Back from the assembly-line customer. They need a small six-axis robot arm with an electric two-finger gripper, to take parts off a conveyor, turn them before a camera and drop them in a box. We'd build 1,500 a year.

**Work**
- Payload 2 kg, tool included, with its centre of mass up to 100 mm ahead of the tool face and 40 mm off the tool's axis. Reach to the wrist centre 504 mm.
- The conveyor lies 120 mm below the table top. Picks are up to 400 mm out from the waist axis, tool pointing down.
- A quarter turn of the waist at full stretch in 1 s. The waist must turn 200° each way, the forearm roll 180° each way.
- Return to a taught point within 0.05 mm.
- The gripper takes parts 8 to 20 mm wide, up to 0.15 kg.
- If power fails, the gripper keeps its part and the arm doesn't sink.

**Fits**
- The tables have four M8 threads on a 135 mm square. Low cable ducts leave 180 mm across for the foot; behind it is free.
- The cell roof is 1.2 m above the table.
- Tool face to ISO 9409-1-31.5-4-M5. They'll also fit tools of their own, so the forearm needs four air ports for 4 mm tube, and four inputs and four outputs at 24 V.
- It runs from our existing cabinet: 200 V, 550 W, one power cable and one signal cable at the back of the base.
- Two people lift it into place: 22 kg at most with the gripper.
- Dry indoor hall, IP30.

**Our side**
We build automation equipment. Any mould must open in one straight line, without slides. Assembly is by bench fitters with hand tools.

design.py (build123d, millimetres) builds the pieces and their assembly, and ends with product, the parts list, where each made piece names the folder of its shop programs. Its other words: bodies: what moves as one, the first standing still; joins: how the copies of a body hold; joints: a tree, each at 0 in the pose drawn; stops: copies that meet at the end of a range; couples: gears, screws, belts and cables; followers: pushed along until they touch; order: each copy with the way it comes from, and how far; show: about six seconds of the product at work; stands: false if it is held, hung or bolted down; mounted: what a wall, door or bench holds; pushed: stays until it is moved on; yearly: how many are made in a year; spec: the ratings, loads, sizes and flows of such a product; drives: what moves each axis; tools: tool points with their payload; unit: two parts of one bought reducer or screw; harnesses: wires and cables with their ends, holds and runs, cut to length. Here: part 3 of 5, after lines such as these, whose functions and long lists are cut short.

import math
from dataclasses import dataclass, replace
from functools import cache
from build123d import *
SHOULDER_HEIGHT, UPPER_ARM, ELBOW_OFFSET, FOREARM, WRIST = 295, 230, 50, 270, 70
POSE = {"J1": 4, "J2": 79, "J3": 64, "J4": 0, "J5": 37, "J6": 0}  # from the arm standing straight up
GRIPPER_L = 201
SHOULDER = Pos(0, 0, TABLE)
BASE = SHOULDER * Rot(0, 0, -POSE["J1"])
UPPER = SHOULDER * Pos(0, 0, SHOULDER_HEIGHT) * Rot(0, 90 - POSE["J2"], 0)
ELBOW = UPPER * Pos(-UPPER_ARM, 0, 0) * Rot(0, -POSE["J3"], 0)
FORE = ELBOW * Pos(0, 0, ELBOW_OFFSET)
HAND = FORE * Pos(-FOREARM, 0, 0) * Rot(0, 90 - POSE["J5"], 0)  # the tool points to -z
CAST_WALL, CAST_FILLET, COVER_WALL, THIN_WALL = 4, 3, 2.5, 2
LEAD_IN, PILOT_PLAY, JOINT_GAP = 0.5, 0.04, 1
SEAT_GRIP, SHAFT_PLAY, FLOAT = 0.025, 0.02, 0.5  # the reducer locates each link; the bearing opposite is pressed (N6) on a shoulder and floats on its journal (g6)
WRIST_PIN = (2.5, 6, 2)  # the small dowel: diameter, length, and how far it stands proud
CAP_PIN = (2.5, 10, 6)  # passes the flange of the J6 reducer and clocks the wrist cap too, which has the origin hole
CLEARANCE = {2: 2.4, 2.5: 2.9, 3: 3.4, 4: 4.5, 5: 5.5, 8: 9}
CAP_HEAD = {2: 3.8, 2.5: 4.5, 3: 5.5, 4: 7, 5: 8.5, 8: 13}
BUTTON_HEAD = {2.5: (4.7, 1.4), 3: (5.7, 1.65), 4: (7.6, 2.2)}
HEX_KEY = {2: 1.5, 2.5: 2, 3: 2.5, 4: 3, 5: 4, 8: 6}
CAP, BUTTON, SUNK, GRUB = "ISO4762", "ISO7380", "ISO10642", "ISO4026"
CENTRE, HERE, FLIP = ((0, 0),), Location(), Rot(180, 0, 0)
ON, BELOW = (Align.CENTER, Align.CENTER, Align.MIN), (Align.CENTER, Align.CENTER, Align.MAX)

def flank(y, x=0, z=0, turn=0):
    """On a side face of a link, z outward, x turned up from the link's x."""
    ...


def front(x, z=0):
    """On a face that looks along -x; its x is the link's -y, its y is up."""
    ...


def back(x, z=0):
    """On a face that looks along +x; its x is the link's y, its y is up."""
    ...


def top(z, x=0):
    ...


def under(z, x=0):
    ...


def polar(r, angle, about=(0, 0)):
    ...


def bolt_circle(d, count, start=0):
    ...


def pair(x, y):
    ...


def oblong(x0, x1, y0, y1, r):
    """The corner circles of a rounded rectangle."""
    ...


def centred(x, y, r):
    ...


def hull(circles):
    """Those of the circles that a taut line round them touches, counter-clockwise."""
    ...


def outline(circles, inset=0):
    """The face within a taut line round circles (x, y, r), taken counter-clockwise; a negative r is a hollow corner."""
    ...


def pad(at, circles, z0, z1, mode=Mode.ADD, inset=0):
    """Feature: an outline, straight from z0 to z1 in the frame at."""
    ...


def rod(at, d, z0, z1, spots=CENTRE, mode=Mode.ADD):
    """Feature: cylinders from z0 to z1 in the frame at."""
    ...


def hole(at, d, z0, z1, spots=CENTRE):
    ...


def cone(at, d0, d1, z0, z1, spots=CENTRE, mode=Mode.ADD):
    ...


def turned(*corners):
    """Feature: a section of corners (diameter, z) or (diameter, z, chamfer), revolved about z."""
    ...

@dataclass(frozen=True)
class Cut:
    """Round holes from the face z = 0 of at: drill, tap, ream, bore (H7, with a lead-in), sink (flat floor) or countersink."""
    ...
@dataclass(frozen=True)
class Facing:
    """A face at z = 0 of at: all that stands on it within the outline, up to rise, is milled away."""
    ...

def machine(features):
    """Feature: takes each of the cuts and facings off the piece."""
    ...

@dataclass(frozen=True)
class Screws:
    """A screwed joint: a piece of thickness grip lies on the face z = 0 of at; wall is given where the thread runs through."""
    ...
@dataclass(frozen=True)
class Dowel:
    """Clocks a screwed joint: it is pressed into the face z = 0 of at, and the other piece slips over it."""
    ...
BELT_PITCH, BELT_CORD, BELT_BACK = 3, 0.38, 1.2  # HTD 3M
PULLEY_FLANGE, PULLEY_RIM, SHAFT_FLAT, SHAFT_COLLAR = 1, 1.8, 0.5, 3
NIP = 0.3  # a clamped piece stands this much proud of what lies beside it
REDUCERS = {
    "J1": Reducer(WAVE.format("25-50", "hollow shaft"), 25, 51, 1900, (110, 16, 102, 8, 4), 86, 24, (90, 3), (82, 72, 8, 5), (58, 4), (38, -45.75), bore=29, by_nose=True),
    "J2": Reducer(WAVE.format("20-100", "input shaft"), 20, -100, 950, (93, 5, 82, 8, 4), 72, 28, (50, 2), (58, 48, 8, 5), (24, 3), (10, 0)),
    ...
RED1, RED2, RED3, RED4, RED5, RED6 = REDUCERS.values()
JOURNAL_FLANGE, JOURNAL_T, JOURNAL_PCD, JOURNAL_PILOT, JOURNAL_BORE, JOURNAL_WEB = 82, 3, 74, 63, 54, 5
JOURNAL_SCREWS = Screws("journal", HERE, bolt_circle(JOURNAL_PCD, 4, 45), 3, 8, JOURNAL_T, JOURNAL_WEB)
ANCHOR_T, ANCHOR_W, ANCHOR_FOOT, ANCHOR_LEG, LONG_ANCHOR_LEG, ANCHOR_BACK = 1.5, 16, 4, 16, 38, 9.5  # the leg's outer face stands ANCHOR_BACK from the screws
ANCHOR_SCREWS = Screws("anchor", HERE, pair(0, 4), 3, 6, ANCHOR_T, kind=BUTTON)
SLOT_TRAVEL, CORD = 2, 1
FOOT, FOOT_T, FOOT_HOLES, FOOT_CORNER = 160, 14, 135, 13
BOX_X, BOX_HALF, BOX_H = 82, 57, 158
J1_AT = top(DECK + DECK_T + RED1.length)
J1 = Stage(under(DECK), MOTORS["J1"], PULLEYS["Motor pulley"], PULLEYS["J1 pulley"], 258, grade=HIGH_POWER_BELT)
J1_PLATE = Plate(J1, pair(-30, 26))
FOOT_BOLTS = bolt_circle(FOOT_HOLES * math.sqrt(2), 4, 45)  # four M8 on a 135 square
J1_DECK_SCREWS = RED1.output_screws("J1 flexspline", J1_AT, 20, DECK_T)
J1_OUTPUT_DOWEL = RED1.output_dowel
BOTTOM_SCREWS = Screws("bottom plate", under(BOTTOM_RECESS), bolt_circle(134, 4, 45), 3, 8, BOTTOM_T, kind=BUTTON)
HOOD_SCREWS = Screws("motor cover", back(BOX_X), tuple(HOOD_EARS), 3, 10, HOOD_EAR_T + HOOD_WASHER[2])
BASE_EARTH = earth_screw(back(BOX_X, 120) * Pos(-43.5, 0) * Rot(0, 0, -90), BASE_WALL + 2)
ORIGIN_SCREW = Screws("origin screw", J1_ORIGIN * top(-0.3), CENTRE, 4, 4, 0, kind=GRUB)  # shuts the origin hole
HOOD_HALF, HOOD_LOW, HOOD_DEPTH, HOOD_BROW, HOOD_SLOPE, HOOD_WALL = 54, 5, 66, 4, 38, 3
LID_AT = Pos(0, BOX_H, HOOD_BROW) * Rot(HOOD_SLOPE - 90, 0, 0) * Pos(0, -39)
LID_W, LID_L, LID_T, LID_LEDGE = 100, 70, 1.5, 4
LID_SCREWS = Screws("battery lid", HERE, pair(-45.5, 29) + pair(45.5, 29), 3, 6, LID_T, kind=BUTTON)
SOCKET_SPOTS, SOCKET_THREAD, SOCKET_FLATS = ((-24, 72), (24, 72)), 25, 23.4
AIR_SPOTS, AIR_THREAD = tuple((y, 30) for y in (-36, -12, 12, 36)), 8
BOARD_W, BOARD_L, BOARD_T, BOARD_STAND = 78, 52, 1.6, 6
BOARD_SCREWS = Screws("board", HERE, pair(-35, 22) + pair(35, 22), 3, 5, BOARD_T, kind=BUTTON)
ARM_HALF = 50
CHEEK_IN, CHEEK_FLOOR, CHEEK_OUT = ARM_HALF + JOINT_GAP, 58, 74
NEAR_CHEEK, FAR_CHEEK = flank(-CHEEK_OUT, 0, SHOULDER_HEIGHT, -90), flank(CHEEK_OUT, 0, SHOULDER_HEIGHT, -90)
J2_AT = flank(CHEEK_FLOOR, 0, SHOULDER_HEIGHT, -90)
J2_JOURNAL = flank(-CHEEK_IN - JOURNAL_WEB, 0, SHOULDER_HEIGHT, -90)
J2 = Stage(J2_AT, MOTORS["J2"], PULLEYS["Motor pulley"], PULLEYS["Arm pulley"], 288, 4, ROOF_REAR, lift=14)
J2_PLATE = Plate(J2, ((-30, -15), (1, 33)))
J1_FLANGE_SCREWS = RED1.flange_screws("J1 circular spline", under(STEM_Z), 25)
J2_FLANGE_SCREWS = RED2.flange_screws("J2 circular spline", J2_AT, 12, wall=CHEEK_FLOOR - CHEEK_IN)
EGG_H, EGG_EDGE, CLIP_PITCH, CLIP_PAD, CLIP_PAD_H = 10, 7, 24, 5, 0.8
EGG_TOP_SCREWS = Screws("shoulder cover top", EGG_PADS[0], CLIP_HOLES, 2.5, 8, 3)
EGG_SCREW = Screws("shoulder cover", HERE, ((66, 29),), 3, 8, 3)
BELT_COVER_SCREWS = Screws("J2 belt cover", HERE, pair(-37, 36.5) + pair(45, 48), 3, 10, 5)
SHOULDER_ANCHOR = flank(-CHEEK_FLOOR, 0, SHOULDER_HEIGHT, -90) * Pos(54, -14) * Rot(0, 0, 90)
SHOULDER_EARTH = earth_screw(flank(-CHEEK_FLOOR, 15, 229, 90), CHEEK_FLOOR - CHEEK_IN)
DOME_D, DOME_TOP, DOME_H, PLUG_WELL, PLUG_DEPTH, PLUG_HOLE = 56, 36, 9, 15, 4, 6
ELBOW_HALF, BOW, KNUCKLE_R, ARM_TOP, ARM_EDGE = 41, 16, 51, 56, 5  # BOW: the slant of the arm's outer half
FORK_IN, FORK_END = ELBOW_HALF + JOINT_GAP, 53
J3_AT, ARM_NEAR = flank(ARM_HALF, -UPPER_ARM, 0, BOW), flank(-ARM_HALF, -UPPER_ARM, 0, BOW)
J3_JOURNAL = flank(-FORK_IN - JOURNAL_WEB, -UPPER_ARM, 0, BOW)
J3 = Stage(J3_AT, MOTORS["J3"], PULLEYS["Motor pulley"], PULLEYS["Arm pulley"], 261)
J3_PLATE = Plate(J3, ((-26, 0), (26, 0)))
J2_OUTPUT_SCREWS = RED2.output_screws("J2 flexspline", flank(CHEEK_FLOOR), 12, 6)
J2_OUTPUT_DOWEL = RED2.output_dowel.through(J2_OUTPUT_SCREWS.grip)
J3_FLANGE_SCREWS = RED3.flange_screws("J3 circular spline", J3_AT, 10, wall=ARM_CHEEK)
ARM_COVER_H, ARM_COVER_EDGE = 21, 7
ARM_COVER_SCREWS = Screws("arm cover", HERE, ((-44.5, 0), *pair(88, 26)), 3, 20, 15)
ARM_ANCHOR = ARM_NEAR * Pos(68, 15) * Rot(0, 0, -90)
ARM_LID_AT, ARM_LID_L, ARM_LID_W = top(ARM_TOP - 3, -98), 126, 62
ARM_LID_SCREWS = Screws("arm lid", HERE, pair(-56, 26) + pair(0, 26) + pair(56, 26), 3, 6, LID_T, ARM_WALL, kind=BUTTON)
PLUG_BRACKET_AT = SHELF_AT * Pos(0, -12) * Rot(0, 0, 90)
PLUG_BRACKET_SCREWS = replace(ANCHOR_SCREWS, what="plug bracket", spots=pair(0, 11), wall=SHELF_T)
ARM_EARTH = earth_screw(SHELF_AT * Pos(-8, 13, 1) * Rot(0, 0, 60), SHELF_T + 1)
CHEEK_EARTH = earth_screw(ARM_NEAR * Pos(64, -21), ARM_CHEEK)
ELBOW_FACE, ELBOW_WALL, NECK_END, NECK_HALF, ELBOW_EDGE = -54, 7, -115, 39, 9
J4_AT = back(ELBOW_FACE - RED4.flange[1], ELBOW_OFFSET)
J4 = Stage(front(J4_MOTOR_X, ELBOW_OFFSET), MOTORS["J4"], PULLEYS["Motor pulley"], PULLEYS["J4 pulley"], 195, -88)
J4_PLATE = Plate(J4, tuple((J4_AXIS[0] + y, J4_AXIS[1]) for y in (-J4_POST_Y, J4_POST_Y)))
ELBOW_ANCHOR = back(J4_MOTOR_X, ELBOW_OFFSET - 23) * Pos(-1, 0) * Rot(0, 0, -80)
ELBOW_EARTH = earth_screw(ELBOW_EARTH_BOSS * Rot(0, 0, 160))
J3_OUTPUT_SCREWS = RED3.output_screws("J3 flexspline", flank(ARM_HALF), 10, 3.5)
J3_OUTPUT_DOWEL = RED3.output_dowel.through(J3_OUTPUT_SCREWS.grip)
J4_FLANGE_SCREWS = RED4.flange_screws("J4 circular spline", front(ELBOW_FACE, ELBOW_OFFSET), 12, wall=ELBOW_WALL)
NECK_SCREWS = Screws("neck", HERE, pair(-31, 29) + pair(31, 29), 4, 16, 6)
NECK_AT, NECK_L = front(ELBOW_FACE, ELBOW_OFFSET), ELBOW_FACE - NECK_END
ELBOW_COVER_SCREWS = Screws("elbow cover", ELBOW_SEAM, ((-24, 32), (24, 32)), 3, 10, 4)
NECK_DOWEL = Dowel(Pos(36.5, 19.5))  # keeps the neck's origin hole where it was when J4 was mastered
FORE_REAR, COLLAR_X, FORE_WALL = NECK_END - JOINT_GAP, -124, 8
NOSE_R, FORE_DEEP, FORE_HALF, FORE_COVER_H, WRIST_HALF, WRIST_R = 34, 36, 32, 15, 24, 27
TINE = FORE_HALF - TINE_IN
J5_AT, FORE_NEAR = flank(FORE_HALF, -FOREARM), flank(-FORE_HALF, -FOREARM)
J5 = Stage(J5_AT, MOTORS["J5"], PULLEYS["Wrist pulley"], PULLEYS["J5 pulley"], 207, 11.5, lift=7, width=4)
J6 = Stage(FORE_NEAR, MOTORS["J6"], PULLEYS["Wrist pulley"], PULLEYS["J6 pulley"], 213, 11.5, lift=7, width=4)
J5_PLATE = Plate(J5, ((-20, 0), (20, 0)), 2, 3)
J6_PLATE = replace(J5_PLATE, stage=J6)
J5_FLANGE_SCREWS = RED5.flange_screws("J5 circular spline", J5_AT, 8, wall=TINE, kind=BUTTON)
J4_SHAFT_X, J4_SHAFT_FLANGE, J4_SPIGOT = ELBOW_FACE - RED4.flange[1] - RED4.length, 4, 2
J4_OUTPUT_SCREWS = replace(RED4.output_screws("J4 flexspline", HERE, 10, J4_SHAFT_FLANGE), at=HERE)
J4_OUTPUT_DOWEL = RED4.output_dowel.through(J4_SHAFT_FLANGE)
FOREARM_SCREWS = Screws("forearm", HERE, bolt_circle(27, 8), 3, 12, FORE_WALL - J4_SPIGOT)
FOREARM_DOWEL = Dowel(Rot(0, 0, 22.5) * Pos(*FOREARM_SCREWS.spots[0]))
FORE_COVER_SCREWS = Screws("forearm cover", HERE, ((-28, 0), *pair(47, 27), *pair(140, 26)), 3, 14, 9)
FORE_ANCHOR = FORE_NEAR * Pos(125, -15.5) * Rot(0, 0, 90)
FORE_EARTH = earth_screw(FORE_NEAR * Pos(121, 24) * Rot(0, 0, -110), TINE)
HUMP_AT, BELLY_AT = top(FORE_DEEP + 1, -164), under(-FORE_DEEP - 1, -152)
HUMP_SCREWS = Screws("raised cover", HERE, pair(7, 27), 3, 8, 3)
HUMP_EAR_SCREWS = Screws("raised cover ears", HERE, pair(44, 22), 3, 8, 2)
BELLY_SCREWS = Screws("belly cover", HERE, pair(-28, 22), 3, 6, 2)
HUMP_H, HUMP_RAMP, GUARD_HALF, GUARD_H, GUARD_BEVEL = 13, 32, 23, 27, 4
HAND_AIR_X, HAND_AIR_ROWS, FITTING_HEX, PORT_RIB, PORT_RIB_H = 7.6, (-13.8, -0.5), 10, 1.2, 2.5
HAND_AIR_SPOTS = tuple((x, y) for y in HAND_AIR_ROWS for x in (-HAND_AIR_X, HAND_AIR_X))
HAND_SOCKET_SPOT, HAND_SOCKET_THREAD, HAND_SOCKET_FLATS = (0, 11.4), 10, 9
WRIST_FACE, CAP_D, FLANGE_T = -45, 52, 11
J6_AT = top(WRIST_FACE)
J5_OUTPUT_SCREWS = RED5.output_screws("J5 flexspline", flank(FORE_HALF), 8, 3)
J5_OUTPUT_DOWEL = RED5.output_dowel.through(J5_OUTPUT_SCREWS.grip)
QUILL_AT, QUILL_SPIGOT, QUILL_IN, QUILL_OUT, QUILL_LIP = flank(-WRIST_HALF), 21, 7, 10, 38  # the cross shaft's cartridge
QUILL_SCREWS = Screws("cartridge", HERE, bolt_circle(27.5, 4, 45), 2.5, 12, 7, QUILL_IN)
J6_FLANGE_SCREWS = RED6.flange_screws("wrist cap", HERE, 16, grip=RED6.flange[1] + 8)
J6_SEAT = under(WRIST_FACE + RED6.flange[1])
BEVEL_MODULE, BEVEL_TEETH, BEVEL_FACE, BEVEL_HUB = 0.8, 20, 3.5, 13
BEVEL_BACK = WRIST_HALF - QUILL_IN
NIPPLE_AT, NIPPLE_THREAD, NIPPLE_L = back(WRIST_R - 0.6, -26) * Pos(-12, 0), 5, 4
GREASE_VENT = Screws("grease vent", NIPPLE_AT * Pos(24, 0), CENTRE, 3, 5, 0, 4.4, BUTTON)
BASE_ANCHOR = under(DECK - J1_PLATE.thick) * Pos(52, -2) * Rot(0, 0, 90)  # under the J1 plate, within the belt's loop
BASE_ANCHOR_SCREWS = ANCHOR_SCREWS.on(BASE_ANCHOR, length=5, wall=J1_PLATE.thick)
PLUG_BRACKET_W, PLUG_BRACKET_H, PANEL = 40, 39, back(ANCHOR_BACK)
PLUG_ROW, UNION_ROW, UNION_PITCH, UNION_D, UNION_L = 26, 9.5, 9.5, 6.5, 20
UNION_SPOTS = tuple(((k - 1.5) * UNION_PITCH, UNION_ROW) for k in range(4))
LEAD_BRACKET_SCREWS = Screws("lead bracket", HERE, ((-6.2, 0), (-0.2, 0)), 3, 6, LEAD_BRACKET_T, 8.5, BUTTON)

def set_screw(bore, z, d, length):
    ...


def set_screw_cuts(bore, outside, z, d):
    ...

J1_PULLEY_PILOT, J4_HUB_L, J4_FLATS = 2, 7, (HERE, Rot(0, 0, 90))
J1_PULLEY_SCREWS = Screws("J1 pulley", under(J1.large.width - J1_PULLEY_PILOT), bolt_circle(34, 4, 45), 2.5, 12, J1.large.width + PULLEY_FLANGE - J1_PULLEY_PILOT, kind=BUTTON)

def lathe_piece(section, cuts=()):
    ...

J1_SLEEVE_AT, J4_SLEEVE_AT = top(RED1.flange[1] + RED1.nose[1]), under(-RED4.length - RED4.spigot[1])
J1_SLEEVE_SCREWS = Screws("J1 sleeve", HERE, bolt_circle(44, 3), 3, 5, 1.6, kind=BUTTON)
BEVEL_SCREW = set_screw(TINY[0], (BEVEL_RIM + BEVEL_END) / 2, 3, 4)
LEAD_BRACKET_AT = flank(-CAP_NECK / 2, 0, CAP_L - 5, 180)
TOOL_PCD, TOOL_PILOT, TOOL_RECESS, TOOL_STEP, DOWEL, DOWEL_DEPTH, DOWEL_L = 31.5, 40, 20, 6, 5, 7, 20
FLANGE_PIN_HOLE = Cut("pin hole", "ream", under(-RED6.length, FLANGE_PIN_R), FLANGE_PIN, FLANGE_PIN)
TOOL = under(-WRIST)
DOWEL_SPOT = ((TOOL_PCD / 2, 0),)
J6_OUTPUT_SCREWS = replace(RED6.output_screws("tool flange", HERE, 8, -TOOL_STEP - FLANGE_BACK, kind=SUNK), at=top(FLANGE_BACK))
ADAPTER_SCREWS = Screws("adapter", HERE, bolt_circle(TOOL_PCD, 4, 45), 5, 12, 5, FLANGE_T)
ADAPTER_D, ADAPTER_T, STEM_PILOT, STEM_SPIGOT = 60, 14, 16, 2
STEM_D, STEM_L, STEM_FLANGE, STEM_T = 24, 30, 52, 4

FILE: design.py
GRIP_X, GRIP_Y, GRIP_L, GRIP_BORE, GRIP_CORNER = 35, 28, 78, 20, 2
GUIDE_L, GUIDE_X, SKIRT_T, BED_X, BED_SPAN = 30, 40, 2, 60, (16, 24)
KEEPER_T, GRIP_MOTOR_SEAT, GRIP_MOTOR_L = 0.8, 9.5, 64
GRIP_MODULE, PINION_TEETH, PINION_W, GRIP_SHAFT, BACKLASH = 0.5, 18, 5, 4, 0.06
PINION_R = GRIP_MODULE * PINION_TEETH / 2
RACK_ENDS, RACK_BACK, RACK_H, RACK_PLAY, STROKE = (-20, 8), 11.5, 6, 0.3, (-2, 7.5)  # a rack hangs on its finger, clear of its way
# Each finger stands on a preloaded carriage of a size 5 miniature ball guide: rail 5 x 3.6 with M2 at a pitch of 15, carriage 12 x 16, 6 high, two M2 8 apart.
RAIL_L, RAIL_W, RAIL_H, RAIL_PITCH, RAIL_WELL = 58, 5, 3.6, 15, 2.2
CARRIAGE_X, CARRIAGE_L, CARRIAGE_W, CARRIAGE_SPAN = -19, 16, 12, (1.5, 6)
FINGER_X, FINGER_W, FINGER_FOOT, FINGER_BACK_R, FINGER_TIP, SOLE_T, LUG_W = -14, 8, 12, 3, 0.5, 3.5, 5
LUG_Y = -(CARRIAGE_W + LUG_W) / 2
FINGER_PAD = (36, 6, 2)  # length, width, thickness; it gives about 0.2 at the gripping force
PINION_HUB, PINION_HUB_L = 7.6, 5
RAIL_Z = BED_SPAN[1] - RACK_PLAY
PINION_SEAT = top(RAIL_Z - (RACK_H + PINION_W) / 2) * Rot(0, 0, -90)
PINION_SCREW = set_screw(GRIP_SHAFT, -PINION_HUB_L / 2, 2, 2.5)
PINION_CUTS = set_screw_cuts(GRIP_SHAFT, PINION_HUB / 2, -PINION_HUB_L / 2, PINION_SCREW.d)
STEM_AT, GRIP_AT, GUIDE_AT = top(ADAPTER_T), top(ADAPTER_T + STEM_L), top(ADAPTER_T + STEM_L + GRIP_L)
RAIL_AT, KEEPER_AT = GUIDE_AT * top(RAIL_Z), GUIDE_AT * top(BED_SPAN[1])
FINGER_L = GRIPPER_L - RAIL_AT.position.Z
STEM_SCREWS = Screws("stem", HERE, pair(-11, 19) + pair(11, 19), 3, 10, STEM_T)
GRIP_SCREWS = Screws("gripper body", FLIP, pair(-13, 9.5) + pair(13, 9.5), 3, 10, STEM_T)
GUIDE_SCREWS = Screws("guide", HERE, ((-14, 0), (14, 0)), 3, 20, 14)
GRIP_MOTOR_SCREWS = Screws("gripper motor", top(GRIP_MOTOR_SEAT), bolt_circle(15, 2, 55), 2.5, 6, 2.5, kind=BUTTON)
KEEPER_SCREWS = Screws("keeper", HERE, pair(-26, 9.5) + pair(26, 9.5), 2.5, 5, KEEPER_T, kind=BUTTON)
RAIL_SCREWS = Screws("rail", HERE, tuple(((k - 1.5) * RAIL_PITCH, 0) for k in range(4)), 2, 5, RAIL_H - RAIL_WELL)
CARRIAGE_SCREWS = Screws("carriage", top(CARRIAGE_SPAN[1]), pair(CARRIAGE_X, 4), 2, 5, SOLE_T, CARRIAGE_SPAN[1] - RAIL_H - 0.2)
FINGER_SCREWS = Screws("finger", HERE, ((FINGER_X - 3, LUG_Y), (FINGER_X + 3, LUG_Y)), 2.5, 14, CARRIAGE_SPAN[1] + SOLE_T, RACK_H)
SKIN_T, SKIN_SPAN, SKIN_LEG = 0.8, (8, 77), 16
SKIN_SCREWS = [Screws("gripper cover", at(side * GRIP_X / 2), ((side * 5, 16), (side * 5, 64)), 2.5, 5, SKIN_T, kind=BUTTON) for at, side in ((back, 1), (front, -1))]
GRIP_SOCKET_AT, GRIP_SOCKET_THREAD, GRIP_SOCKET_PITCH = flank(-GRIP_Y / 2, 0, 16), 8, 1  # an M8 connector to IEC 61076-2-104
GRIPPER_ADAPTER_CUTS = [*ADAPTER_SCREWS.holes(ADAPTER_T - ADAPTER_SCREWS.grip), Cut("dowel hole", "ream", STEM_AT, DOWEL, ADAPTER_T, DOWEL_SPOT, True), STEM_SCREWS.on(STEM_AT).tapped]
GRIPPER_STEM_CUTS = [
    STEM_SCREWS.holes_from_the_seat,
    Cut("way for the driver", "drill", FLIP, 7, STEM_T, GRIP_SCREWS.spots, True),
    Cut("body screws", "drill", top(STEM_L), CLEARANCE[3], STEM_T, GRIP_SCREWS.spots, True),
]
GRIPPER_BODY_CUTS = [
    Cut("motor bore", "ream", FLIP, GRIP_BORE, GRIP_L, through=True),
    Cut("wiring window", "drill", flank(GRIP_Y / 2, 0, 18), 14, GRIP_Y / 4, through=True),
    Cut("socket", "tap", GRIP_SOCKET_AT, GRIP_SOCKET_THREAD, 5, through=True, fine=GRIP_SOCKET_PITCH),
    GRIP_SCREWS.tapped, GUIDE_SCREWS.on(top(GRIP_L)).tapped, *[s.tapped for s in SKIN_SCREWS],
]
RACK_WAY = oblong(RACK_ENDS[0] + STROKE[0], RACK_ENDS[1] + STROKE[1], -RACK_BACK - RACK_PLAY, GRIP_MODULE - PINION_R + RACK_PLAY, 2.2)
SIDES = (HERE, Rot(0, 0, 180))
GRIPPER_GUIDE_CUTS = [
    Facing("channel", top(BED_SPAN[1]), centred(BED_X + 20, GRIP_Y - 2 * SKIRT_T, 7), GUIDE_L - BED_SPAN[1]),
    Facing("rail seat", top(RAIL_Z), centred(BED_X + 10, RAIL_W + PILOT_PLAY, 2.2), RACK_PLAY),
    *[Facing("rack way", side * top(RAIL_Z - RACK_H - RACK_PLAY), RACK_WAY, RACK_H + 2 * RACK_PLAY) for side in SIDES],
    Cut("pinion pocket", "sink", top(BED_SPAN[1]), 2 * (PINION_R + GRIP_MODULE + RACK_PLAY), BED_SPAN[1] - GRIP_MOTOR_SEAT - GRIP_MOTOR_SCREWS.grip),
    Cut("way for the key", "drill", PINION_SEAT * back(GRIP_Y / 2, -PINION_HUB_L / 2), 2, (GRIP_Y - PINION_HUB) / 2, through=True),
    Cut("motor seat", "bore", FLIP, GRIP_BORE, GRIP_MOTOR_SEAT),
    Cut("motor shaft", "drill", under(GRIP_MOTOR_SEAT), GRIP_SHAFT + 2, GRIP_MOTOR_SCREWS.grip, through=True),
    KEEPER_SCREWS.on(top(BED_SPAN[1]), wall=BED_SPAN[1] - BED_SPAN[0]).tapped, RAIL_SCREWS.on(top(RAIL_Z)).tapped,
    *GUIDE_SCREWS.holes(BED_SPAN[1] - GUIDE_SCREWS.grip), *GRIP_MOTOR_SCREWS.holes(BED_SPAN[1] - GRIP_MOTOR_SEAT - GRIP_MOTOR_SCREWS.grip),
]
GRIP_SECTION = centred(GRIP_X, GRIP_Y, GRIP_CORNER)
GUIDE_SECTION, BED_SECTION = centred(GUIDE_X, GRIP_Y, GRIP_CORNER), centred(BED_X, GRIP_Y, GRIP_CORNER)

def make_gripper_adapter():
    spigot, floor = TOOL_RECESS - PILOT_PLAY, ADAPTER_T - STEM_SPIGOT - 1
    return lathe_piece([(0, 0.5 - TOOL_STEP), (spigot, 0.5 - TOOL_STEP, LEAD_IN), (spigot, 0), (ADAPTER_D, 0, LEAD_IN), (ADAPTER_D, ADAPTER_T, LEAD_IN), (STEM_PILOT, ADAPTER_T, 0.3), (STEM_PILOT, floor), (0, floor)], GRIPPER_ADAPTER_CUTS)


def stem_blank():
    a, b, foot = STEM_PILOT - PILOT_PLAY, GRIP_BORE - PILOT_PLAY, math.ceil(math.hypot(GRIP_X, GRIP_Y))
    low, high = STEM_T, STEM_L - STEM_T
    return lathe_piece([(0, -STEM_SPIGOT), (a, -STEM_SPIGOT, 0.3), (a, 0), (STEM_FLANGE, 0, LEAD_IN), (STEM_FLANGE, low), (STEM_D, low), (STEM_D, high), (foot, high), (foot, STEM_L), (b, STEM_L), (b, STEM_L + STEM_SPIGOT, 0.3), (0, STEM_L + STEM_SPIGOT)])


def make_gripper_stem():
    with BuildPart() as stem:
        add(stem_blank())
        extrude(top(STEM_L) * outline(((0, 0, STEM_FLANGE),)).cut(outline(GRIP_SECTION)), STEM_T, dir=(0, 0, -1), mode=Mode.SUBTRACT)
        machine(GRIPPER_STEM_CUTS)
    return stem.part


def make_gripper_body():
    with BuildPart() as body:
        pad(HERE, GRIP_SECTION, 0, GRIP_L)
        machine(GRIPPER_BODY_CUTS)
    return body.part


def make_gripper_cover():
    with BuildPart() as cover:
        pad(HERE, GRIP_SECTION, *SKIN_SPAN, inset=-SKIN_T)
        pad(HERE, GRIP_SECTION, *SKIN_SPAN, Mode.SUBTRACT)
        split(bisect_by=Plane.XZ.offset(SKIN_LEG - GRIP_Y / 2), keep=Keep.BOTTOM)
        machine([cut for s in SKIN_SCREWS for cut in s.holes()])
    return cover.part


def make_gripper_guide():
    with BuildPart() as guide:
        pad(HERE, GUIDE_SECTION, 0, GUIDE_L)
        pad(HERE, BED_SECTION, *BED_SPAN)
        machine(GRIPPER_GUIDE_CUTS)
    return guide.part


FINGER_ENDS = (FINGER_X - FINGER_FOOT / 2, FINGER_X + FINGER_FOOT / 2)
FINGER_LUG = oblong(*FINGER_ENDS, LUG_Y - LUG_W / 2, LUG_Y + LUG_W / 2, 1)
FINGER_SOLE = oblong(CARRIAGE_X - 5, FINGER_ENDS[1], LUG_Y - LUG_W / 2, CARRIAGE_W / 2 + 0.5, 1)
BLADE_BACK, BLADE_FACE = FINGER_X - FINGER_W / 2, FINGER_X + FINGER_W / 2 - FINGER_PAD[2]
FINGER_BLADE = tuple((x, side * (FINGER_W / 2 - r), r) for x, r, sides in ((BLADE_BACK + FINGER_BACK_R, FINGER_BACK_R, (1, -1)), (BLADE_FACE - 1, 1, (-1, 1))) for side in sides)
FINGER_PAD_AT = back(BLADE_FACE, FINGER_L - FINGER_TIP - FINGER_PAD[0] / 2)
RACK_SECTION = oblong(*RACK_ENDS, -RACK_BACK, GRIP_MODULE - PINION_R, 2.2)
RACK_GAPS = range(-8, 4)
RACK_CUTS, FINGER_CUTS = [FINGER_SCREWS.tapped], [FINGER_SCREWS.holes_from_the_seat, CARRIAGE_SCREWS.holes_from_the_seat]


def make_keeper_plate():
    """Keeps the grease in and the dirt out of the rack ways."""
    with BuildPart() as keeper:
        pad(HERE, centred(BED_X, GRIP_Y - 2 * (SKIRT_T + RACK_PLAY), GRIP_CORNER), 0, KEEPER_T)
        pad(HERE, centred(RAIL_L + 0.4, RAIL_W + 0.6, 0.3), 0, KEEPER_T, Mode.SUBTRACT)
        for side in SIDES:
            pad(side, oblong(FINGER_ENDS[0] + STROKE[0], FINGER_ENDS[1] + STROKE[1], -GRIP_Y / 2, LUG_Y + LUG_W / 2, 1), 0, KEEPER_T, Mode.SUBTRACT, -0.3)
        hole(HERE, CLEARANCE[2.5], 0, KEEPER_T, KEEPER_SCREWS.spots)
    return keeper.part


def make_finger():
    """Its lug lies against the carriage's datum side and carries the rack."""
    with BuildPart() as finger:
        pad(HERE, FINGER_LUG, 0, CARRIAGE_SPAN[1])
        pad(HERE, FINGER_SOLE, CARRIAGE_SPAN[1], FINGER_SCREWS.grip)
        pad(HERE, FINGER_BLADE, FINGER_SCREWS.grip, FINGER_L)
        chamfer(finger.edges().group_by(Axis.Z)[-1], FINGER_TIP)
        machine(FINGER_CUTS)
    return finger.part


def make_finger_pad():
    length, width, thick = FINGER_PAD
    with BuildPart() as rubber:
        pad(HERE, centred(width, length, 2), 0, thick)
    return rubber.part


def make_rack():
    m, slope = GRIP_MODULE, math.tan(math.radians(20))
    half = math.pi * m / 4 + BACKLASH / 2
    with BuildPart() as rack:
        pad(HERE, RACK_SECTION, -RACK_H, 0)
        with BuildSketch():
            with Locations(*[(k * math.pi * m, -PINION_R) for k in RACK_GAPS]):
                Polygon(*[(side * (half + h * slope), h) for side, h in ((-1, -1.25 * m), (1, -1.25 * m), (1, m), (-1, m))], align=None)
        extrude(amount=-RACK_H, mode=Mode.SUBTRACT)
        machine(RACK_CUTS)
    return rack.part


def pinion_blank():
    d = 2 * (PINION_R + GRIP_MODULE)
    return lathe_piece([(GRIP_SHAFT, -PINION_HUB_L), (PINION_HUB, -PINION_HUB_L), (PINION_HUB, 0), (d, 0, 0.2), (d, PINION_W), (GRIP_SHAFT, PINION_W)])


def make_pinion():
    base, root, tip = PINION_R * math.cos(math.radians(20)), PINION_R - 1.25 * GRIP_MODULE, PINION_R + 1.2 * GRIP_MODULE
    involute = lambda r: math.tan(math.acos(base / r)) - math.acos(base / r)
    gap = lambda r: math.degrees((math.pi * GRIP_MODULE / 4 + BACKLASH / 2) / PINION_R + involute(r) - involute(PINION_R))
    with BuildSketch() as space:
        with BuildLine():
            flanks = [[polar(r, side * gap(r)) for r in (base, PINION_R, tip)] for side in (-1, 1)]
            for points in flanks:
                ThreePointArc(*points)
            Polyline(flanks[0][0], polar(root, -gap(base)), polar(root, gap(base)), flanks[1][0])
            Line(flanks[0][-1], flanks[1][-1])
        make_face()
    with BuildPart() as pinion:
        add(pinion_blank())
        extrude([Rot(0, 0, 360 * (k + 0.5) / PINION_TEETH) * space.face() for k in range(PINION_TEETH)], PINION_W, dir=(0, 0, 1), mode=Mode.SUBTRACT)
        machine(PINION_CUTS)
    return pinion.part


# ---------------------------------------------------------------- bought parts
def flat(d, z0, z1, at=HERE):
    """Feature: a flat on the +x side of a shaft."""
    with Locations(at * Pos(d - SHAFT_FLAT, 0, (z0 + z1) / 2)):
        Box(d, d, abs(z1 - z0), mode=Mode.SUBTRACT)


def shoulder_z(stage, p):
    return stage.lift - p.width / 2 - (0 if p.driven else PULLEY_FLANGE)


def end_thread(stage, p):
    return p.end_screw.on(top(shoulder_z(stage, p))).tapped


def pulley_seat(stage, p, start):
    """Feature: a shaft's end from z = start, with its shoulder, flat and end thread."""
    z = shoulder_z(stage, p)
    end, collar, d = z + p.web - NIP, p.bore + SHAFT_COLLAR, p.bore - SHAFT_PLAY
    turned((0, start), (collar, start), (collar, z), (d, z), (d, end, 0.3), (0, end))
    flat(d, z, end)
    machine([end_thread(stage, p)])


def motor_thread(m):
    return Cut("flange", "tap", HERE, m.screw, 7, bolt_circle(m.pcd, 4, 45), True)


def motor_case(m):
    """Stator, end shields, brake coil and encoder housing."""
    half, cap = m.square / 2, 13
    with BuildPart() as case:
        pad(HERE, centred(m.square, m.square, half / 4), -8, 0)
        pad(HERE, centred(m.square, m.square, half / 2), cap - m.length, -8)
        pad(HERE, centred(m.square, m.square, half / 1.6), -m.length, cap - m.length)
        rod(HERE, m.pilot, 0, 2)
        hole(HERE, m.shaft + 0.06, 6 - m.length, 2)
        hole(HERE, half + 0.6, cap - m.length - 0.05, -7.95)
        for at, (x, y, deep) in zip(m.sockets, ((14.4 if m.brake else 10.4, 5.7, 4.5), (9.2, 4.6, 3))):
            pad(at, centred(x, y, 0.2), -deep, 0, Mode.SUBTRACT)
        machine([motor_thread(m)])
    return case.part


def motor_rotor(stage):
    m, clear = stage.motor, 2.3
    with BuildPart() as rotor:
        turned((0, 7 - m.length), (m.shaft, 7 - m.length), (m.shaft, 13 - m.length), (m.square / 2, 13 - m.length), (m.square / 2, -8), (m.shaft, -8), (m.shaft, clear), (0, clear))
        pulley_seat(stage, stage.small, clear)
    return rotor.part


def gear_sizes(r):
    """The flexspline's diameter, the top of its teeth, the top of the output plate, and the diameter of the inner race."""
    return round(2.54 * r.size, 1), r.flange[1] - 2, 7 + 2 * (r.output[3] - 3) + (r.body > 40) - r.length, r.output[0] + (8 if r.square else 2)


def output_thread(r):
    return Cut("output", "tap", under(-r.length), r.output[3], gear_sizes(r)[2] + r.length - 1, bolt_circle(r.output[1], r.output[2], 180 / r.output[2]), True)


def circular_spline(r, cuts=()):
    """The rigid ring with its flange, covers and the outer race."""
    (d, t, pcd, count, bolt), (cup, brim, plate, race) = r.flange, gear_sizes(r)
    body, nose, end, bore = r.body - PILOT_PLAY, r.nose[0] - PILOT_PLAY, t + r.nose[1], r.shaft[0] + 0.06
    with BuildPart() as spline:
        turned((r.output[0] + 0.06, 2 - r.length), (body, 2 - r.length, LEAD_IN), (body, 0), (d - PILOT_PLAY, 0), (d - PILOT_PLAY, t), (nose, t), (nose, end, 0.3), (bore, end), (bore, brim + 0.05), (cup + 0.06, brim + 0.05), (cup + 0.06, plate + 0.05), (race + 0.1, plate + 0.05), (race + 0.1, plate - 3.05), (r.output[0] + 0.06, plate - 3.05))
        add(ring(r.seal[0] - 1.6 * CORD, d, r.seal[1] - 0.65 * CORD, r.seal[1] + 0.65 * CORD), mode=Mode.SUBTRACT)
        if r.square:
            Box(r.square, r.square, 4 * r.length, mode=Mode.INTERSECT)
        hole(HERE, CLEARANCE[bolt], 0, t, bolt_circle(pcd, count, 180 / count))
        machine([r.flange_dowel.hole(t), *cuts])
    return spline.part


def o_ring(r):
    with BuildPart() as seal:
        Torus((r.seal[0] - CORD) / 2, CORD / 2)
    return seal.part


OUTPUT_DOWELS = {RED1: J1_OUTPUT_DOWEL, RED2: J2_OUTPUT_DOWEL, RED3: J3_OUTPUT_DOWEL, RED4: J4_OUTPUT_DOWEL, RED5: J5_OUTPUT_DOWEL}


def flexspline(r):
    """The thin toothed cup on the output plate, which is the inner race."""
    (cup, brim, plate, race), d = gear_sizes(r), r.output[0] - PILOT_PLAY
    with BuildPart() as output:
        turned((0, -r.length), (d, -r.length, 0.3), (d, plate - 3), (race, plate - 3), (race, plate), (cup, plate), (cup, brim), (cup - 1.4, brim), (cup - 1.4, plate), (0, plate))
        if r.spigot[0]:
            rod(top(-r.length), r.spigot[0] - PILOT_PLAY, -r.spigot[1], 0)
        if r.bore:
            hole(HERE, r.shaft[0] + 0.06 if r.shaft[1] < 0 else r.bore, -2 * r.length, 0)
        machine([output_thread(r), FLANGE_PIN_HOLE if r is RED6 else OUTPUT_DOWELS[r].hole()])
    return output.part


J1_SHAFT_THREAD = J1_PULLEY_SCREWS.on(J1_AT.inverse() * J1.large_at).tapped


def wave_generator(r, stage):
    """The cam with its thin bearing, on the input shaft."""
    (cup, brim, plate, _), (d, end), nose = gear_sizes(r), r.shaft, r.flange[1] + r.nose[1] + 0.2
    low, high = (end, nose - 1.2) if end < 0 else (plate + 0.05, end or nose)
    with BuildPart() as cam:
        turned((r.bore, low), (d, low, 0.3), (d, high, 0.3) if end else (d, high), (r.bore, high))
        turned((d - 1, plate + 0.05), (d + 6, plate + 0.05), (d + 6, brim - 6), (cup - 1.5, brim - 6), (cup - 1.5, brim), (d - 1, brim))
        if r is RED1:
            machine([J1_SHAFT_THREAD])
        elif r is RED4:
            seat = (J4_AT.inverse() * J4.large_at).position.Z - J4_HUB_L
            add(ring(r.bore, d + SHAFT_COLLAR, nose, seat))
            for side in J4_FLATS:
                flat(d, seat + 1, seat + J4_HUB_L - 1, side)
        elif r is RED6:
            seat = -WRIST_FACE - BEVEL_BACK
            rod(HERE, d + SHAFT_COLLAR, nose, seat)
            flat(d, seat, end)
        else:
            pulley_seat(stage, stage.large, nose)
    return cam.part


def belt(stage):
    wheels = ((0, 0, stage.large.r), (stage.centres, 0, stage.small.r))
    with BuildPart() as band:  # the teeth that lie in the grooves are left off
        pad(HERE, wheels, -stage.width / 2, stage.width / 2, inset=-BELT_BACK)
        pad(HERE, wheels, -stage.width / 2, stage.width / 2, Mode.SUBTRACT)
    return band.part


def belt_at(stage):
    return stage.at * top(stage.lift) * Rot(0, 0, stage.toward)


@cache
def bearing_ring(size, outer):
    bore, outside, width, _ = size
    play = 0.05 * outer
    race, balls, low, high = bore + (outside - bore) / 3 + play, (bore + outside) / 2 + play, width / 3 - play, 2 * width / 3 + play
    track = [(race, width), (race, high), (balls, high), (balls, low), (race, low), (race, 0)]  # the row of balls is a ridge on the inner ring
    seat, edge = (outside, 0.3) if outer else (bore, 0.2)
    return lathe_piece([(seat, 0, edge), (seat, width, edge), *track])


@cache
def pin(d, length):
    return lathe_piece([(0, 0), (d, 0, d / 10), (d, length, d / 10), (0, length)])


def hexagon(at, flats, z0, z1, mode=Mode.ADD):
    extrude(at * Face(Wire.make_polygon([(x, y, z0) for x, y in bolt_circle(flats / math.cos(math.pi / 6), 6)])), z1 - z0, dir=Plane(at).z_dir, mode=mode)


@cache
def screw(kind, d, length):
    tip = [(0, -length), (d, -length, 0.12 * d)]
    with BuildPart() as piece:
        if kind == CAP:
            turned(*tip, (d, 0), (CAP_HEAD[d], 0), (CAP_HEAD[d], d, d / 10), (0, d))
            hexagon(HERE, HEX_KEY[d], 0.45 * d, d, Mode.SUBTRACT)
        elif kind == BUTTON:
            head, high = BUTTON_HEAD[d]
            turned(*tip, (d, 0), (head, 0), (head, 0.15 * high), (0.9 * head, 0.45 * high), (0.7 * head, 0.8 * high), (0.45 * head, high), (0, high))
            hexagon(HERE, HEX_KEY[d] - 0.5, 0.3 * high, high, Mode.SUBTRACT)
        elif kind == SUNK:
            turned(*tip, (d, -0.62 * d), (2.24 * d, 0), (0, 0))
            hexagon(HERE, HEX_KEY[d] - 0.5, -0.44 * d, 0, Mode.SUBTRACT)
        else:
            turned(*tip, (d, 0), (0, 0))
            hexagon(HERE, d / 2, -d / 2, 0, Mode.SUBTRACT)
    return piece.part


@cache
def ring(bore, outside, z0, z1):
    return lathe_piece([(bore, z0), (outside, z0), (outside, z1), (bore, z1)])


@cache
def lock_nut(thread, flats):
    with BuildPart() as nut:
        hexagon(HERE, flats, -NUT_T, 0)
        hole(HERE, thread, -NUT_T, 0)
    return nut.part


NUT_T, SOCKET_IN, SOCKET_OUT, FITTING_IN, FITTING_OUT, AIR_TUBE, WASHER_T = 3, 9, 10, 11, 9, 4, 1.6
INNER_TUBE = 3  # within the arm the air runs in thinner tube, which twists more easily
PLUG_D, PLUG_L, BOOT_R, BOOT_TURN, TRUNK_D, TRUNK_L = 32, 22, 28, 62, 13, 62
CELL_D, CELL_L, CELL_SPOTS, HOLDER = 14.5, 25, ((-17.5, 9), (0, 9), (17.5, 9)), (16.5, 33, 11)
LEAD_D, FEED_D, TIE_W, TIE_T = 3.3, 4.5, 4.8, 1.2  # beyond the coupling the gripper's cable is thinner
TIE_HEAD_W = TIE_W + 2
M8_ROOT, M8_COLLAR, M8_NOSE, M8_ELBOW, M8_BOOT = 4, 2, 9, top(16) * Rot(90, 0, 0), 21


def keyed_socket(section, flats, wall):
    """A round socket with two flats from its flange forward."""
    with BuildPart() as socket:
        turned(*section)
        with Locations((-flats, 0, -wall), (flats, 0, -wall)):
            Box(flats, flats, wall + SOCKET_OUT, align=ON, mode=Mode.SUBTRACT)
    return socket.part


def panel_socket():
    """It goes in from behind, so that it leaves the cover with the harness; the cover's outside is z = 0."""
    d, low = SOCKET_THREAD, -HOOD_WALL - 2
    return keyed_socket([(0, -SOCKET_IN), (d, -SOCKET_IN), (d, low), (PLUG_D, low), (PLUG_D, -HOOD_WALL), (d, -HOOD_WALL), (d, NUT_T), (d - 2, NUT_T), (d - 2, SOCKET_OUT), (18, SOCKET_OUT), (18, 3), (0, 3)], SOCKET_FLATS, HOOD_WALL)


def trunk_plug():
    """The plug of a cable to the controller, with its bent boot; y is up."""
    bend = Axis((0, -BOOT_R, PLUG_L), (1, 0, 0))
    with BuildPart() as plug:
        turned((SOCKET_THREAD - 2, NUT_T), (PLUG_D, NUT_T, 1), (PLUG_D, PLUG_L - 8), (PLUG_D - 6, PLUG_L - 2), (TRUNK_D + 3, PLUG_L), (0, PLUG_L), (0, SOCKET_OUT + 1), (SOCKET_THREAD - 2, SOCKET_OUT + 1))
        start = top(PLUG_L) * outline(((0, 0, TRUNK_D / 2),))
        revolve(start, bend, BOOT_TURN)
        extrude(start.rotate(bend, BOOT_TURN), TRUNK_L)
        rod(Plane(start.rotate(bend, BOOT_TURN)).location, TRUNK_D + 1, 6, 46)  # marking sleeve
    return plug.part


def air_fitting():
    with BuildPart() as fitting:
        turned((0, -FITTING_IN), (AIR_THREAD, -FITTING_IN), (AIR_THREAD, FITTING_OUT - 2.5), (6, FITTING_OUT - 2.5), (6, FITTING_OUT - 1.2), (9, FITTING_OUT - 1.2), (9, FITTING_OUT), (0, FITTING_OUT))
        hexagon(Rot(0, 0, 30), FITTING_HEX, 0, NUT_T)
        hole(HERE, AIR_TUBE + 0.1, 0, FITTING_OUT)
        hole(HERE, INNER_TUBE + 0.1, -FITTING_IN, 0)
    return fitting.part


def hose_union():
    """Its collar lies on z = 0, and its barb springs out behind the bracket."""
    d, half, bore = UNION_D, UNION_L / 2, INNER_TUBE + 0.1
    return lathe_piece([(bore, -half), (d, -half, LEAD_IN), (d, -ANCHOR_T - 2), (d + 0.8, -ANCHOR_T - 0.3), (d + 0.8, -ANCHOR_T), (d, -ANCHOR_T), (d, 0), (d + 2, 0), (d + 2, 1.5), (d, 1.5), (d, half, LEAD_IN), (bore, half)])


def hand_socket():
    """It goes in from behind, and its flange passes the J4 sleeve."""
    d, low = HAND_SOCKET_THREAD, -THIN_WALL - 2
    return keyed_socket([(0, -SOCKET_IN), (d, -SOCKET_IN), (d, low), (d + 3, low), (d + 3, -THIN_WALL), (d, -THIN_WALL), (d, 7), (8, 7), (8, 0), (0, 0)], HAND_SOCKET_FLATS, THIN_WALL)


def blanking_plug(bore, head, wall):
    """Its barb springs out behind the wall."""
    return lathe_piece([(0, 0), (bore - 2, 0), (bore - 2, -wall - 2), (bore - 0.6, -wall - 2), (bore + 0.6, -wall - 0.3), (bore + 0.6, -wall), (bore, -wall), (bore, 0), (head, 0), (head, 1, 0.4), (0, 1)])


def service_plug():
    with BuildPart() as plug:
        add(blanking_plug(PLUG_HOLE, 8.5, COVER_WALL))
        pad(Rot(0, 0, -15), centred(12, 2, 0.8), 0, 1)  # lugs to lift it by
    return plug.part


def grease_nipple():
    with BuildPart() as nipple:
        turned((0, -NIPPLE_L), (NIPPLE_THREAD, -NIPPLE_L, 0.5), (NIPPLE_THREAD, 0), (0, 0))
        hexagon(HERE, 7, 0, 2.5)
        cone(HERE, 1.5, 5, 1, 2.5, mode=Mode.SUBTRACT)
        hole(HERE, 1.5, -NIPPLE_L, 1)  # its ball and spring are left out
    return nipple.part


def stop_pad(d, height, stud, length):
    return lathe_piece([(0, -length), (stud, -length), (stud, 0), (d, 0), (d, height, 0.6), (0, height)])


def cell():
    return lathe_piece([(0, 0), (CELL_D, 0, 0.4), (CELL_D, CELL_L - 1, 0.4), (4.5, CELL_L - 1), (4.5, CELL_L), (0, CELL_L)])


CELL_IN_HOLDER = Pos(0, CELL_L / 2, 1.5 + CELL_D / 2) * Rot(90, 0, 0)


def cell_holder():
    with BuildPart() as holder:
        Box(*HOLDER, align=ON)
        hole(CELL_IN_HOLDER, CELL_D, 0, CELL_L)
    return holder.part


def gripper_motor_case():
    with BuildPart() as case:
        turned((0, -GRIP_MOTOR_L), (GRIP_BORE - PILOT_PLAY, -GRIP_MOTOR_L, LEAD_IN), (GRIP_BORE - PILOT_PLAY, 0, LEAD_IN), (GRIP_SHAFT + 0.06, 0), (GRIP_SHAFT + 0.06, -7.95), (12.2, -7.95), (12.2, -16.05), (0, -16.05))
        machine([GRIP_MOTOR_THREAD])
    return case.part


GRIP_MOTOR_THREAD = replace(GRIP_MOTOR_SCREWS, at=HERE, wall=5).tapped
PINION_AT = GUIDE_AT * PINION_SEAT


def gripper_motor_shaft():
    end = RAIL_Z - GRIP_MOTOR_SEAT - (RACK_H - PINION_W) / 2
    with BuildPart() as shaft:
        turned((0, -16), (12, -16), (12, -8), (GRIP_SHAFT, -8), (GRIP_SHAFT, end, 0.3), (0, end))
        flat(GRIP_SHAFT, 2, end)
    return shaft.part


def rail_bar(play=0):
    """The rail with its two raceways; on the carriage the rows of balls are ridges."""
    with BuildPart() as bar:
        Box(RAIL_L + 2 * play, RAIL_W + 2 * play, RAIL_H + 20 * play, align=ON)
        hole(back(0, RAIL_H - 1.1), 1 - 2 * play, -RAIL_L, RAIL_L, ((-RAIL_W / 2 - 0.1, 0), (RAIL_W / 2 + 0.1, 0)))
    return bar.part


def guide_rail():
    with BuildPart() as rail:
        add(rail_bar())
        hole(HERE, CLEARANCE[2], 0, RAIL_H, RAIL_SCREWS.spots)
        hole(HERE, CAP_HEAD[2] + 0.1, RAIL_SCREWS.grip, RAIL_H, RAIL_SCREWS.spots)
    return rail.part


def guide_carriage():
    with BuildPart() as carriage:
        pad(Pos(CARRIAGE_X, 0), centred(CARRIAGE_L, CARRIAGE_W, 0.5), *CARRIAGE_SPAN)
        add(rail_bar(0.01), mode=Mode.SUBTRACT)
        machine([CARRIAGE_SCREWS.tapped])
    return carriage.part


def gripper_socket():
    d = GRIP_SOCKET_THREAD
    with BuildPart() as socket:
        turned((0, -M8_ROOT), (d, -M8_ROOT), (d, M8_NOSE, 0.3), (d - 2, M8_NOSE), (d - 2, M8_COLLAR), (0, M8_COLLAR))
        hexagon(HERE, 10, 0, M8_COLLAR)
    return socket.part


def gripper_plug():
    """Its ribbed bend guard points up the tool's axis, so that the lead winds alike both ways."""
    d, mouth, corner = GRIP_SOCKET_THREAD, M8_COLLAR + 1, M8_ELBOW.position.Z
    with BuildPart() as plug:
        turned((d, mouth), (d + 2, mouth, 0.3), (d + 2, corner + 5, 1), (0, corner + 5), (0, M8_NOSE), (d, M8_NOSE))
        cone(M8_ELBOW, d, LEAD_D + 1.5, 0, M8_BOOT)
        for z in range(9, M8_BOOT - 1, 3):
            add(M8_ELBOW * ring(LEAD_D + 1, d, z, z + 1), mode=Mode.SUBTRACT)
    return plug.part


# Two ties hold the gripper's cable on the outside, each in a frame whose z runs along the limb.
ARM_TIE_AT, NECK_TIE_AT = Pos(-UPPER_ARM, 0, 0) * Rot(0, -BOW, 0) * back(FORK_END + TIE_W / 2), back(NECK_END + TIE_HEAD_W / 2, ELBOW_OFFSET)
ARM_GIRTH = 40.1
CLIP_AT = J3_AT * Pos(25, 0, ARM_COVER_H) * Rot(0, 0, 10)  # near the elbow's axis
PLUG_CLIP_AT, COUPLING_D, CLIP_FOOT = CLIP_AT * Pos(49, 0), 11, 2.5  # the gripper's lead unplugs here
ARM_EYE = Pos(-38, ARM_GIRTH + 4.5) * Rot(0, -80, 0) * Rot(8, 0, 0)
EDGE_EYE = Pos(ARM_HALF + ARM_COVER_H - 5, ARM_GIRTH + 3.5) * Rot(0, 0, -20) * Rot(0, -88, 0)
NECK_EYE = Pos(ELBOW_HALF + 22, -16) * Rot(0, 0, -90)  # stands off the turning forearm


def cable_tie(girth, head, eyes, stand, d):
    """The band round the girth, its head, and the loops for the cable, which runs along z of each frame in eyes."""
    with BuildPart() as tie:
        pad(HERE, girth, -TIE_W / 2, TIE_W / 2, inset=-TIE_T)
        pad(Pos(*head), centred(7, 6, 1), -TIE_HEAD_W / 2, TIE_HEAD_W / 2)
        for eye in eyes:
            pad(eye, oblong(-3.5, 3.5, -stand, 3.5, 2), -2, 2)
            hole(eye, d, -TIE_W, TIE_W)
        pad(HERE, girth, -2 * TIE_W, 2 * TIE_W, Mode.SUBTRACT)
    return tie.part


def cable_clip(d):
    with BuildPart() as clip:
        pad(HERE, centred(16, 16, 2), 0, TIE_T)
        pad(back(0), oblong(-d / 2 - 1.5, d / 2 + 1.5, 0, d + 4, 1), -3, 3)
        hole(back(0, d / 2 + CLIP_FOOT), d, -3, 3)
    return clip.part


def arm_tie():
    covers = centred(2 * (ARM_HALF + ARM_COVER_H + CLIP_PAD_H), 2 * ARM_GIRTH - 2, ARM_COVER_EDGE)
    arm = (*oblong(-ARM_HALF, ARM_HALF, -ARM_GIRTH - 1, ARM_GIRTH, 3), (0, 0.5, ARM_GIRTH))  # the strap rises over the casting's parting line
    return cable_tie(hull(covers + arm), (-62, -ARM_GIRTH - 2), (ARM_EYE, EDGE_EYE), 5, FEED_D)


def neck_tie():
    return cable_tie(centred(2 * ELBOW_HALF - 2, 2 * NECK_HALF - 2, ELBOW_EDGE - 1), (-8, -NECK_HALF - 2), (NECK_EYE,), 24, LEAD_D)


# ---------------------------------------------------------------- where the units and screws lie
AXES = tuple(POSE)
LINKS = dict(zip(AXES, (BASE, SHOULDER, UPPER, ELBOW, FORE, FORE)))  # the link that carries each motor
CARRIERS = dict(zip(AXES, ("base", "shoulder", "upper arm", "elbow", "forearm", "forearm")))
STAGES = dict(zip(AXES, (J1, J2, J3, J4, J5, J6)))
PLATES = dict(zip(AXES, (J1_PLATE, J2_PLATE, J3_PLATE, J4_PLATE, J5_PLATE, J6_PLATE)))
MOTOR_AT = {j: LINKS[j] * STAGES[j].motor_at for j in AXES}
SMALL_AT = {j: LINKS[j] * STAGES[j].small_at for j in AXES}
LARGE_AT = {j: LINKS[j] * STAGES[j].large_at for j in AXES}
GEAR_AT = dict(zip(AXES, (BASE * J1_AT, SHOULDER * J2_AT, UPPER * J3_AT, ELBOW * J4_AT, FORE * J5_AT, HAND * J6_AT)))
OUTPUT_AT = {**GEAR_AT, "J2": UPPER * flank(CHEEK_FLOOR), "J3": ELBOW * flank(ARM_HALF), "J5": HAND * flank(FORE_HALF)}
HOOD = BASE * back(BOX_X)
BOARD_AT = HOOD * LID_AT * under(LID_T - BOARD_STAND)
SOCKETS = [HOOD * Pos(x, y, HOOD_DEPTH) for x, y in SOCKET_SPOTS]
HAND_PORTS = FORE * HUMP_AT * top(HUMP_H)
HAND_SOCKET = HAND_PORTS * Pos(*HAND_SOCKET_SPOT)
FITTINGS = [(HOOD * Pos(x, y, HOOD_DEPTH), HOOD_WALL) for x, y in AIR_SPOTS] + [(HAND_PORTS * Pos(x, y), THIN_WALL) for x, y in HAND_AIR_SPOTS]
WAIST_AT, NEAR_SIDE, FAR_SIDE = SHOULDER * J1_AT, SHOULDER * NEAR_CHEEK, SHOULDER * FAR_CHEEK
JOURNALS = (SHOULDER * J2_JOURNAL, UPPER * J3_JOURNAL)
QUILL, GRIPPER = HAND * QUILL_AT, HAND * TOOL

HALF_TOOTH = Rot(0, 0, 180 / BEVEL_TEETH)
CROSS_AT = FORE * FORE_NEAR * top(WRIST_HALF - FORE_HALF)
BEVELS = (CROSS_AT * top(-WRIST_HALF), HAND * HALF_TOOTH * FLIP)
BIG_SEATS = [at * under(-JOURNAL_WEB - JOINT_GAP) for at in JOURNALS]
MID_SEAT, SLIM_SEAT = ELBOW * NECK_AT * under(NECK_L), QUILL * under(JOINT_GAP + TINE)
TINY_SEATS = [QUILL * top(-QUILL_IN), QUILL * under(QUILL_OUT)]
ANCHORS = (SHOULDER * SHOULDER_ANCHOR, UPPER * ARM_ANCHOR)
LONG_ANCHORS = (ELBOW * ELBOW_ANCHOR * under(ANCHOR_T), FORE * FORE_ANCHOR, BASE * BASE_ANCHOR * under(ANCHOR_T))
JUNCTION = UPPER * PLUG_BRACKET_AT * PANEL
LEAD_GUIDE = HAND * under(WRIST_FACE) * LEAD_BRACKET_AT
UNIONS = [JUNCTION * Pos(x, y) for x, y in UNION_SPOTS]
GRIP_MOTOR_AT = GRIPPER * GUIDE_AT * top(GRIP_MOTOR_SEAT)
GRIP_PORT = GRIPPER * GRIP_AT * GRIP_SOCKET_AT
JAWS = [GRIPPER * RAIL_AT * side for side in SIDES]

DOWELS = {  # each dowel, with the copy that it is pressed into
    **{f"{j} flange": (f"{link}-1", REDUCERS[j].flange_dowel.on(WAIST_AT if j == "J1" else GEAR_AT[j])) for j, link in zip(AXES, ("Shoulder", "Shoulder", "Upper arm", "Elbow", "Forearm", "Wrist housing"))},
    **{f"{j} output": (f"{link}-1", OUTPUT_DOWELS[REDUCERS[j]].on(OUTPUT_AT[j])) for j, link in zip(AXES, ("Base", "Upper arm", "Elbow", "J4 shaft", "Wrist housing"))},
    "forearm": ("J4 shaft-1", FOREARM_DOWEL.on(FORE * front(FORE_REAR - J4_SPIGOT))),
    "neck": ("Elbow-1", NECK_DOWEL.on(ELBOW * NECK_AT)),
}
DOWEL_NAMES = {Dowel.length: "Joint pin", WRIST_PIN[1]: "Wrist pin", CAP_PIN[1]: "Cap pin"}  # by their lengths
EARTHS = {
    "base earth": ("base", BASE_EARTH.on(BASE)), "shoulder earth": ("shoulder", SHOULDER_EARTH.on(SHOULDER)),
    "arm earth": ("upper arm", ARM_EARTH.on(UPPER)), "cheek earth": ("upper arm", CHEEK_EARTH.on(UPPER)),
    "elbow earth": ("elbow", ELBOW_EARTH.on(ELBOW)), "forearm earth": ("forearm", FORE_EARTH.on(FORE)),
}
END_SCREWS = {
    **{f"{j} small pulley": (f"{j} rotor", s.small.end_screw.on(SMALL_AT[j] * s.small.seat)) for j, s in STAGES.items()},
    **{f"{j} large pulley": ("J6 cross shaft" if s is J6 else f"{j} input", s.large.end_screw.on(LARGE_AT[j] * s.large.seat)) for j, s in STAGES.items() if s.large.screw},
}

# On the castings screws are tightened to 0.5 (M2.5), 0.85 (M3), 1.8 (M4) and 3.3 N m (M5): 100 MPa at most under their heads, and friction enough for each axis's peak torque.
# Screws are grade 12.9 (button and countersunk heads 10.9); all that carry a drive or a link, and all set screws, get threadlocker, which is not drawn
FIXINGS = {  # each screwed joint, with the body that it moves with
    "foot": ("base", Screws("foot", BASE, FOOT_BOLTS, 8, 30, FOOT_T + WASHER_T)),
    "J1 output": ("base", J1_DECK_SCREWS.on(BASE)),
    "bottom plate": ("base", BOTTOM_SCREWS.on(BASE)),
    "base bracket": ("base", BASE_ANCHOR_SCREWS.on(BASE)),
    **EARTHS,
    "origin screw": ("base", ORIGIN_SCREW.on(BASE)),
    "motor cover": ("base", HOOD_SCREWS.on(BASE)),
    "battery lid": ("base", LID_SCREWS.on(HOOD * LID_AT)),
    "board": ("base", BOARD_SCREWS.on(BOARD_AT)),
    "J1 flange": ("shoulder", J1_FLANGE_SCREWS.on(SHOULDER)),
    "J1 sleeve": ("shoulder", J1_SLEEVE_SCREWS.on(WAIST_AT * J1_SLEEVE_AT)),
    "J2 flange": ("shoulder", J2_FLANGE_SCREWS.on(SHOULDER)),
    "J2 journal": ("shoulder", JOURNAL_SCREWS.on(JOURNALS[0])),
    "shoulder bracket": ("shoulder", ANCHOR_SCREWS.on(ANCHORS[0])),
    "shoulder cover top": ("shoulder", EGG_TOP_SCREWS.on(NEAR_SIDE)),
    "shoulder cover": ("shoulder", EGG_SCREW.on(NEAR_SIDE)),
    "J2 belt cover": ("shoulder", BELT_COVER_SCREWS.on(FAR_SIDE)),
    "J2 output": ("upper arm", J2_OUTPUT_SCREWS.on(UPPER)),
    "J3 flange": ("upper arm", J3_FLANGE_SCREWS.on(UPPER)),
    "J3 journal": ("upper arm", JOURNAL_SCREWS.on(JOURNALS[1])),
    "arm bracket": ("upper arm", ANCHOR_SCREWS.on(ANCHORS[1])),
    "arm cover 1": ("upper arm", ARM_COVER_SCREWS.on(UPPER * ARM_NEAR)),
    "arm cover 2": ("upper arm", ARM_COVER_SCREWS.on(UPPER * J3_AT)),
    "arm lid": ("upper arm", ARM_LID_SCREWS.on(UPPER * ARM_LID_AT)),
    "plug bracket": ("upper arm", PLUG_BRACKET_SCREWS.on(UPPER * PLUG_BRACKET_AT)),
    "J3 output": ("elbow", J3_OUTPUT_SCREWS.on(ELBOW)),
    "J4 flange": ("elbow", J4_FLANGE_SCREWS.on(ELBOW)),
    "neck": ("elbow", NECK_SCREWS.on(ELBOW * NECK_AT)),
    "elbow bracket": ("elbow", ANCHOR_SCREWS.on(ELBOW * ELBOW_ANCHOR)),
    "elbow cover": ("elbow", ELBOW_COVER_SCREWS.on(ELBOW)),
    "J4 output": ("forearm", J4_OUTPUT_SCREWS.on(FORE * front(J4_SHAFT_X))),
    "forearm": ("forearm", FOREARM_SCREWS.on(FORE * front(FORE_REAR - J4_SPIGOT))),
    "J5 flange": ("forearm", J5_FLANGE_SCREWS.on(FORE)),
    "forearm bracket": ("forearm", ANCHOR_SCREWS.on(FORE * FORE_ANCHOR)),
    "forearm cover 1": ("forearm", FORE_COVER_SCREWS.on(FORE * FORE_NEAR)),
    "forearm cover 2": ("forearm", FORE_COVER_SCREWS.on(FORE * J5_AT)),
    "raised cover": ("forearm", HUMP_SCREWS.on(FORE * HUMP_AT)),
    "raised cover ears": ("forearm", HUMP_EAR_SCREWS.on(FORE * HUMP_AT)),
    "belly cover": ("forearm", BELLY_SCREWS.on(FORE * BELLY_AT)),
    "J5 output": ("wrist", J5_OUTPUT_SCREWS.on(HAND)),
    "cartridge": ("wrist", QUILL_SCREWS.on(QUILL)),
    "grease vent": ("wrist", GREASE_VENT.on(HAND)),
    "J6 flange": ("wrist", J6_FLANGE_SCREWS.on(HAND * J6_SEAT)),
    "lead bracket": ("wrist", LEAD_BRACKET_SCREWS.on(LEAD_GUIDE)),
    "bevel 1": ("J6 cross shaft", BEVEL_SCREW.on(BEVELS[0])),
    "bevel 2": ("J6 input", BEVEL_SCREW.on(BEVELS[1])),
    "J6 output": ("hand", J6_OUTPUT_SCREWS.on(GRIPPER)),
    "adapter": ("hand", ADAPTER_SCREWS.on(GRIPPER)),
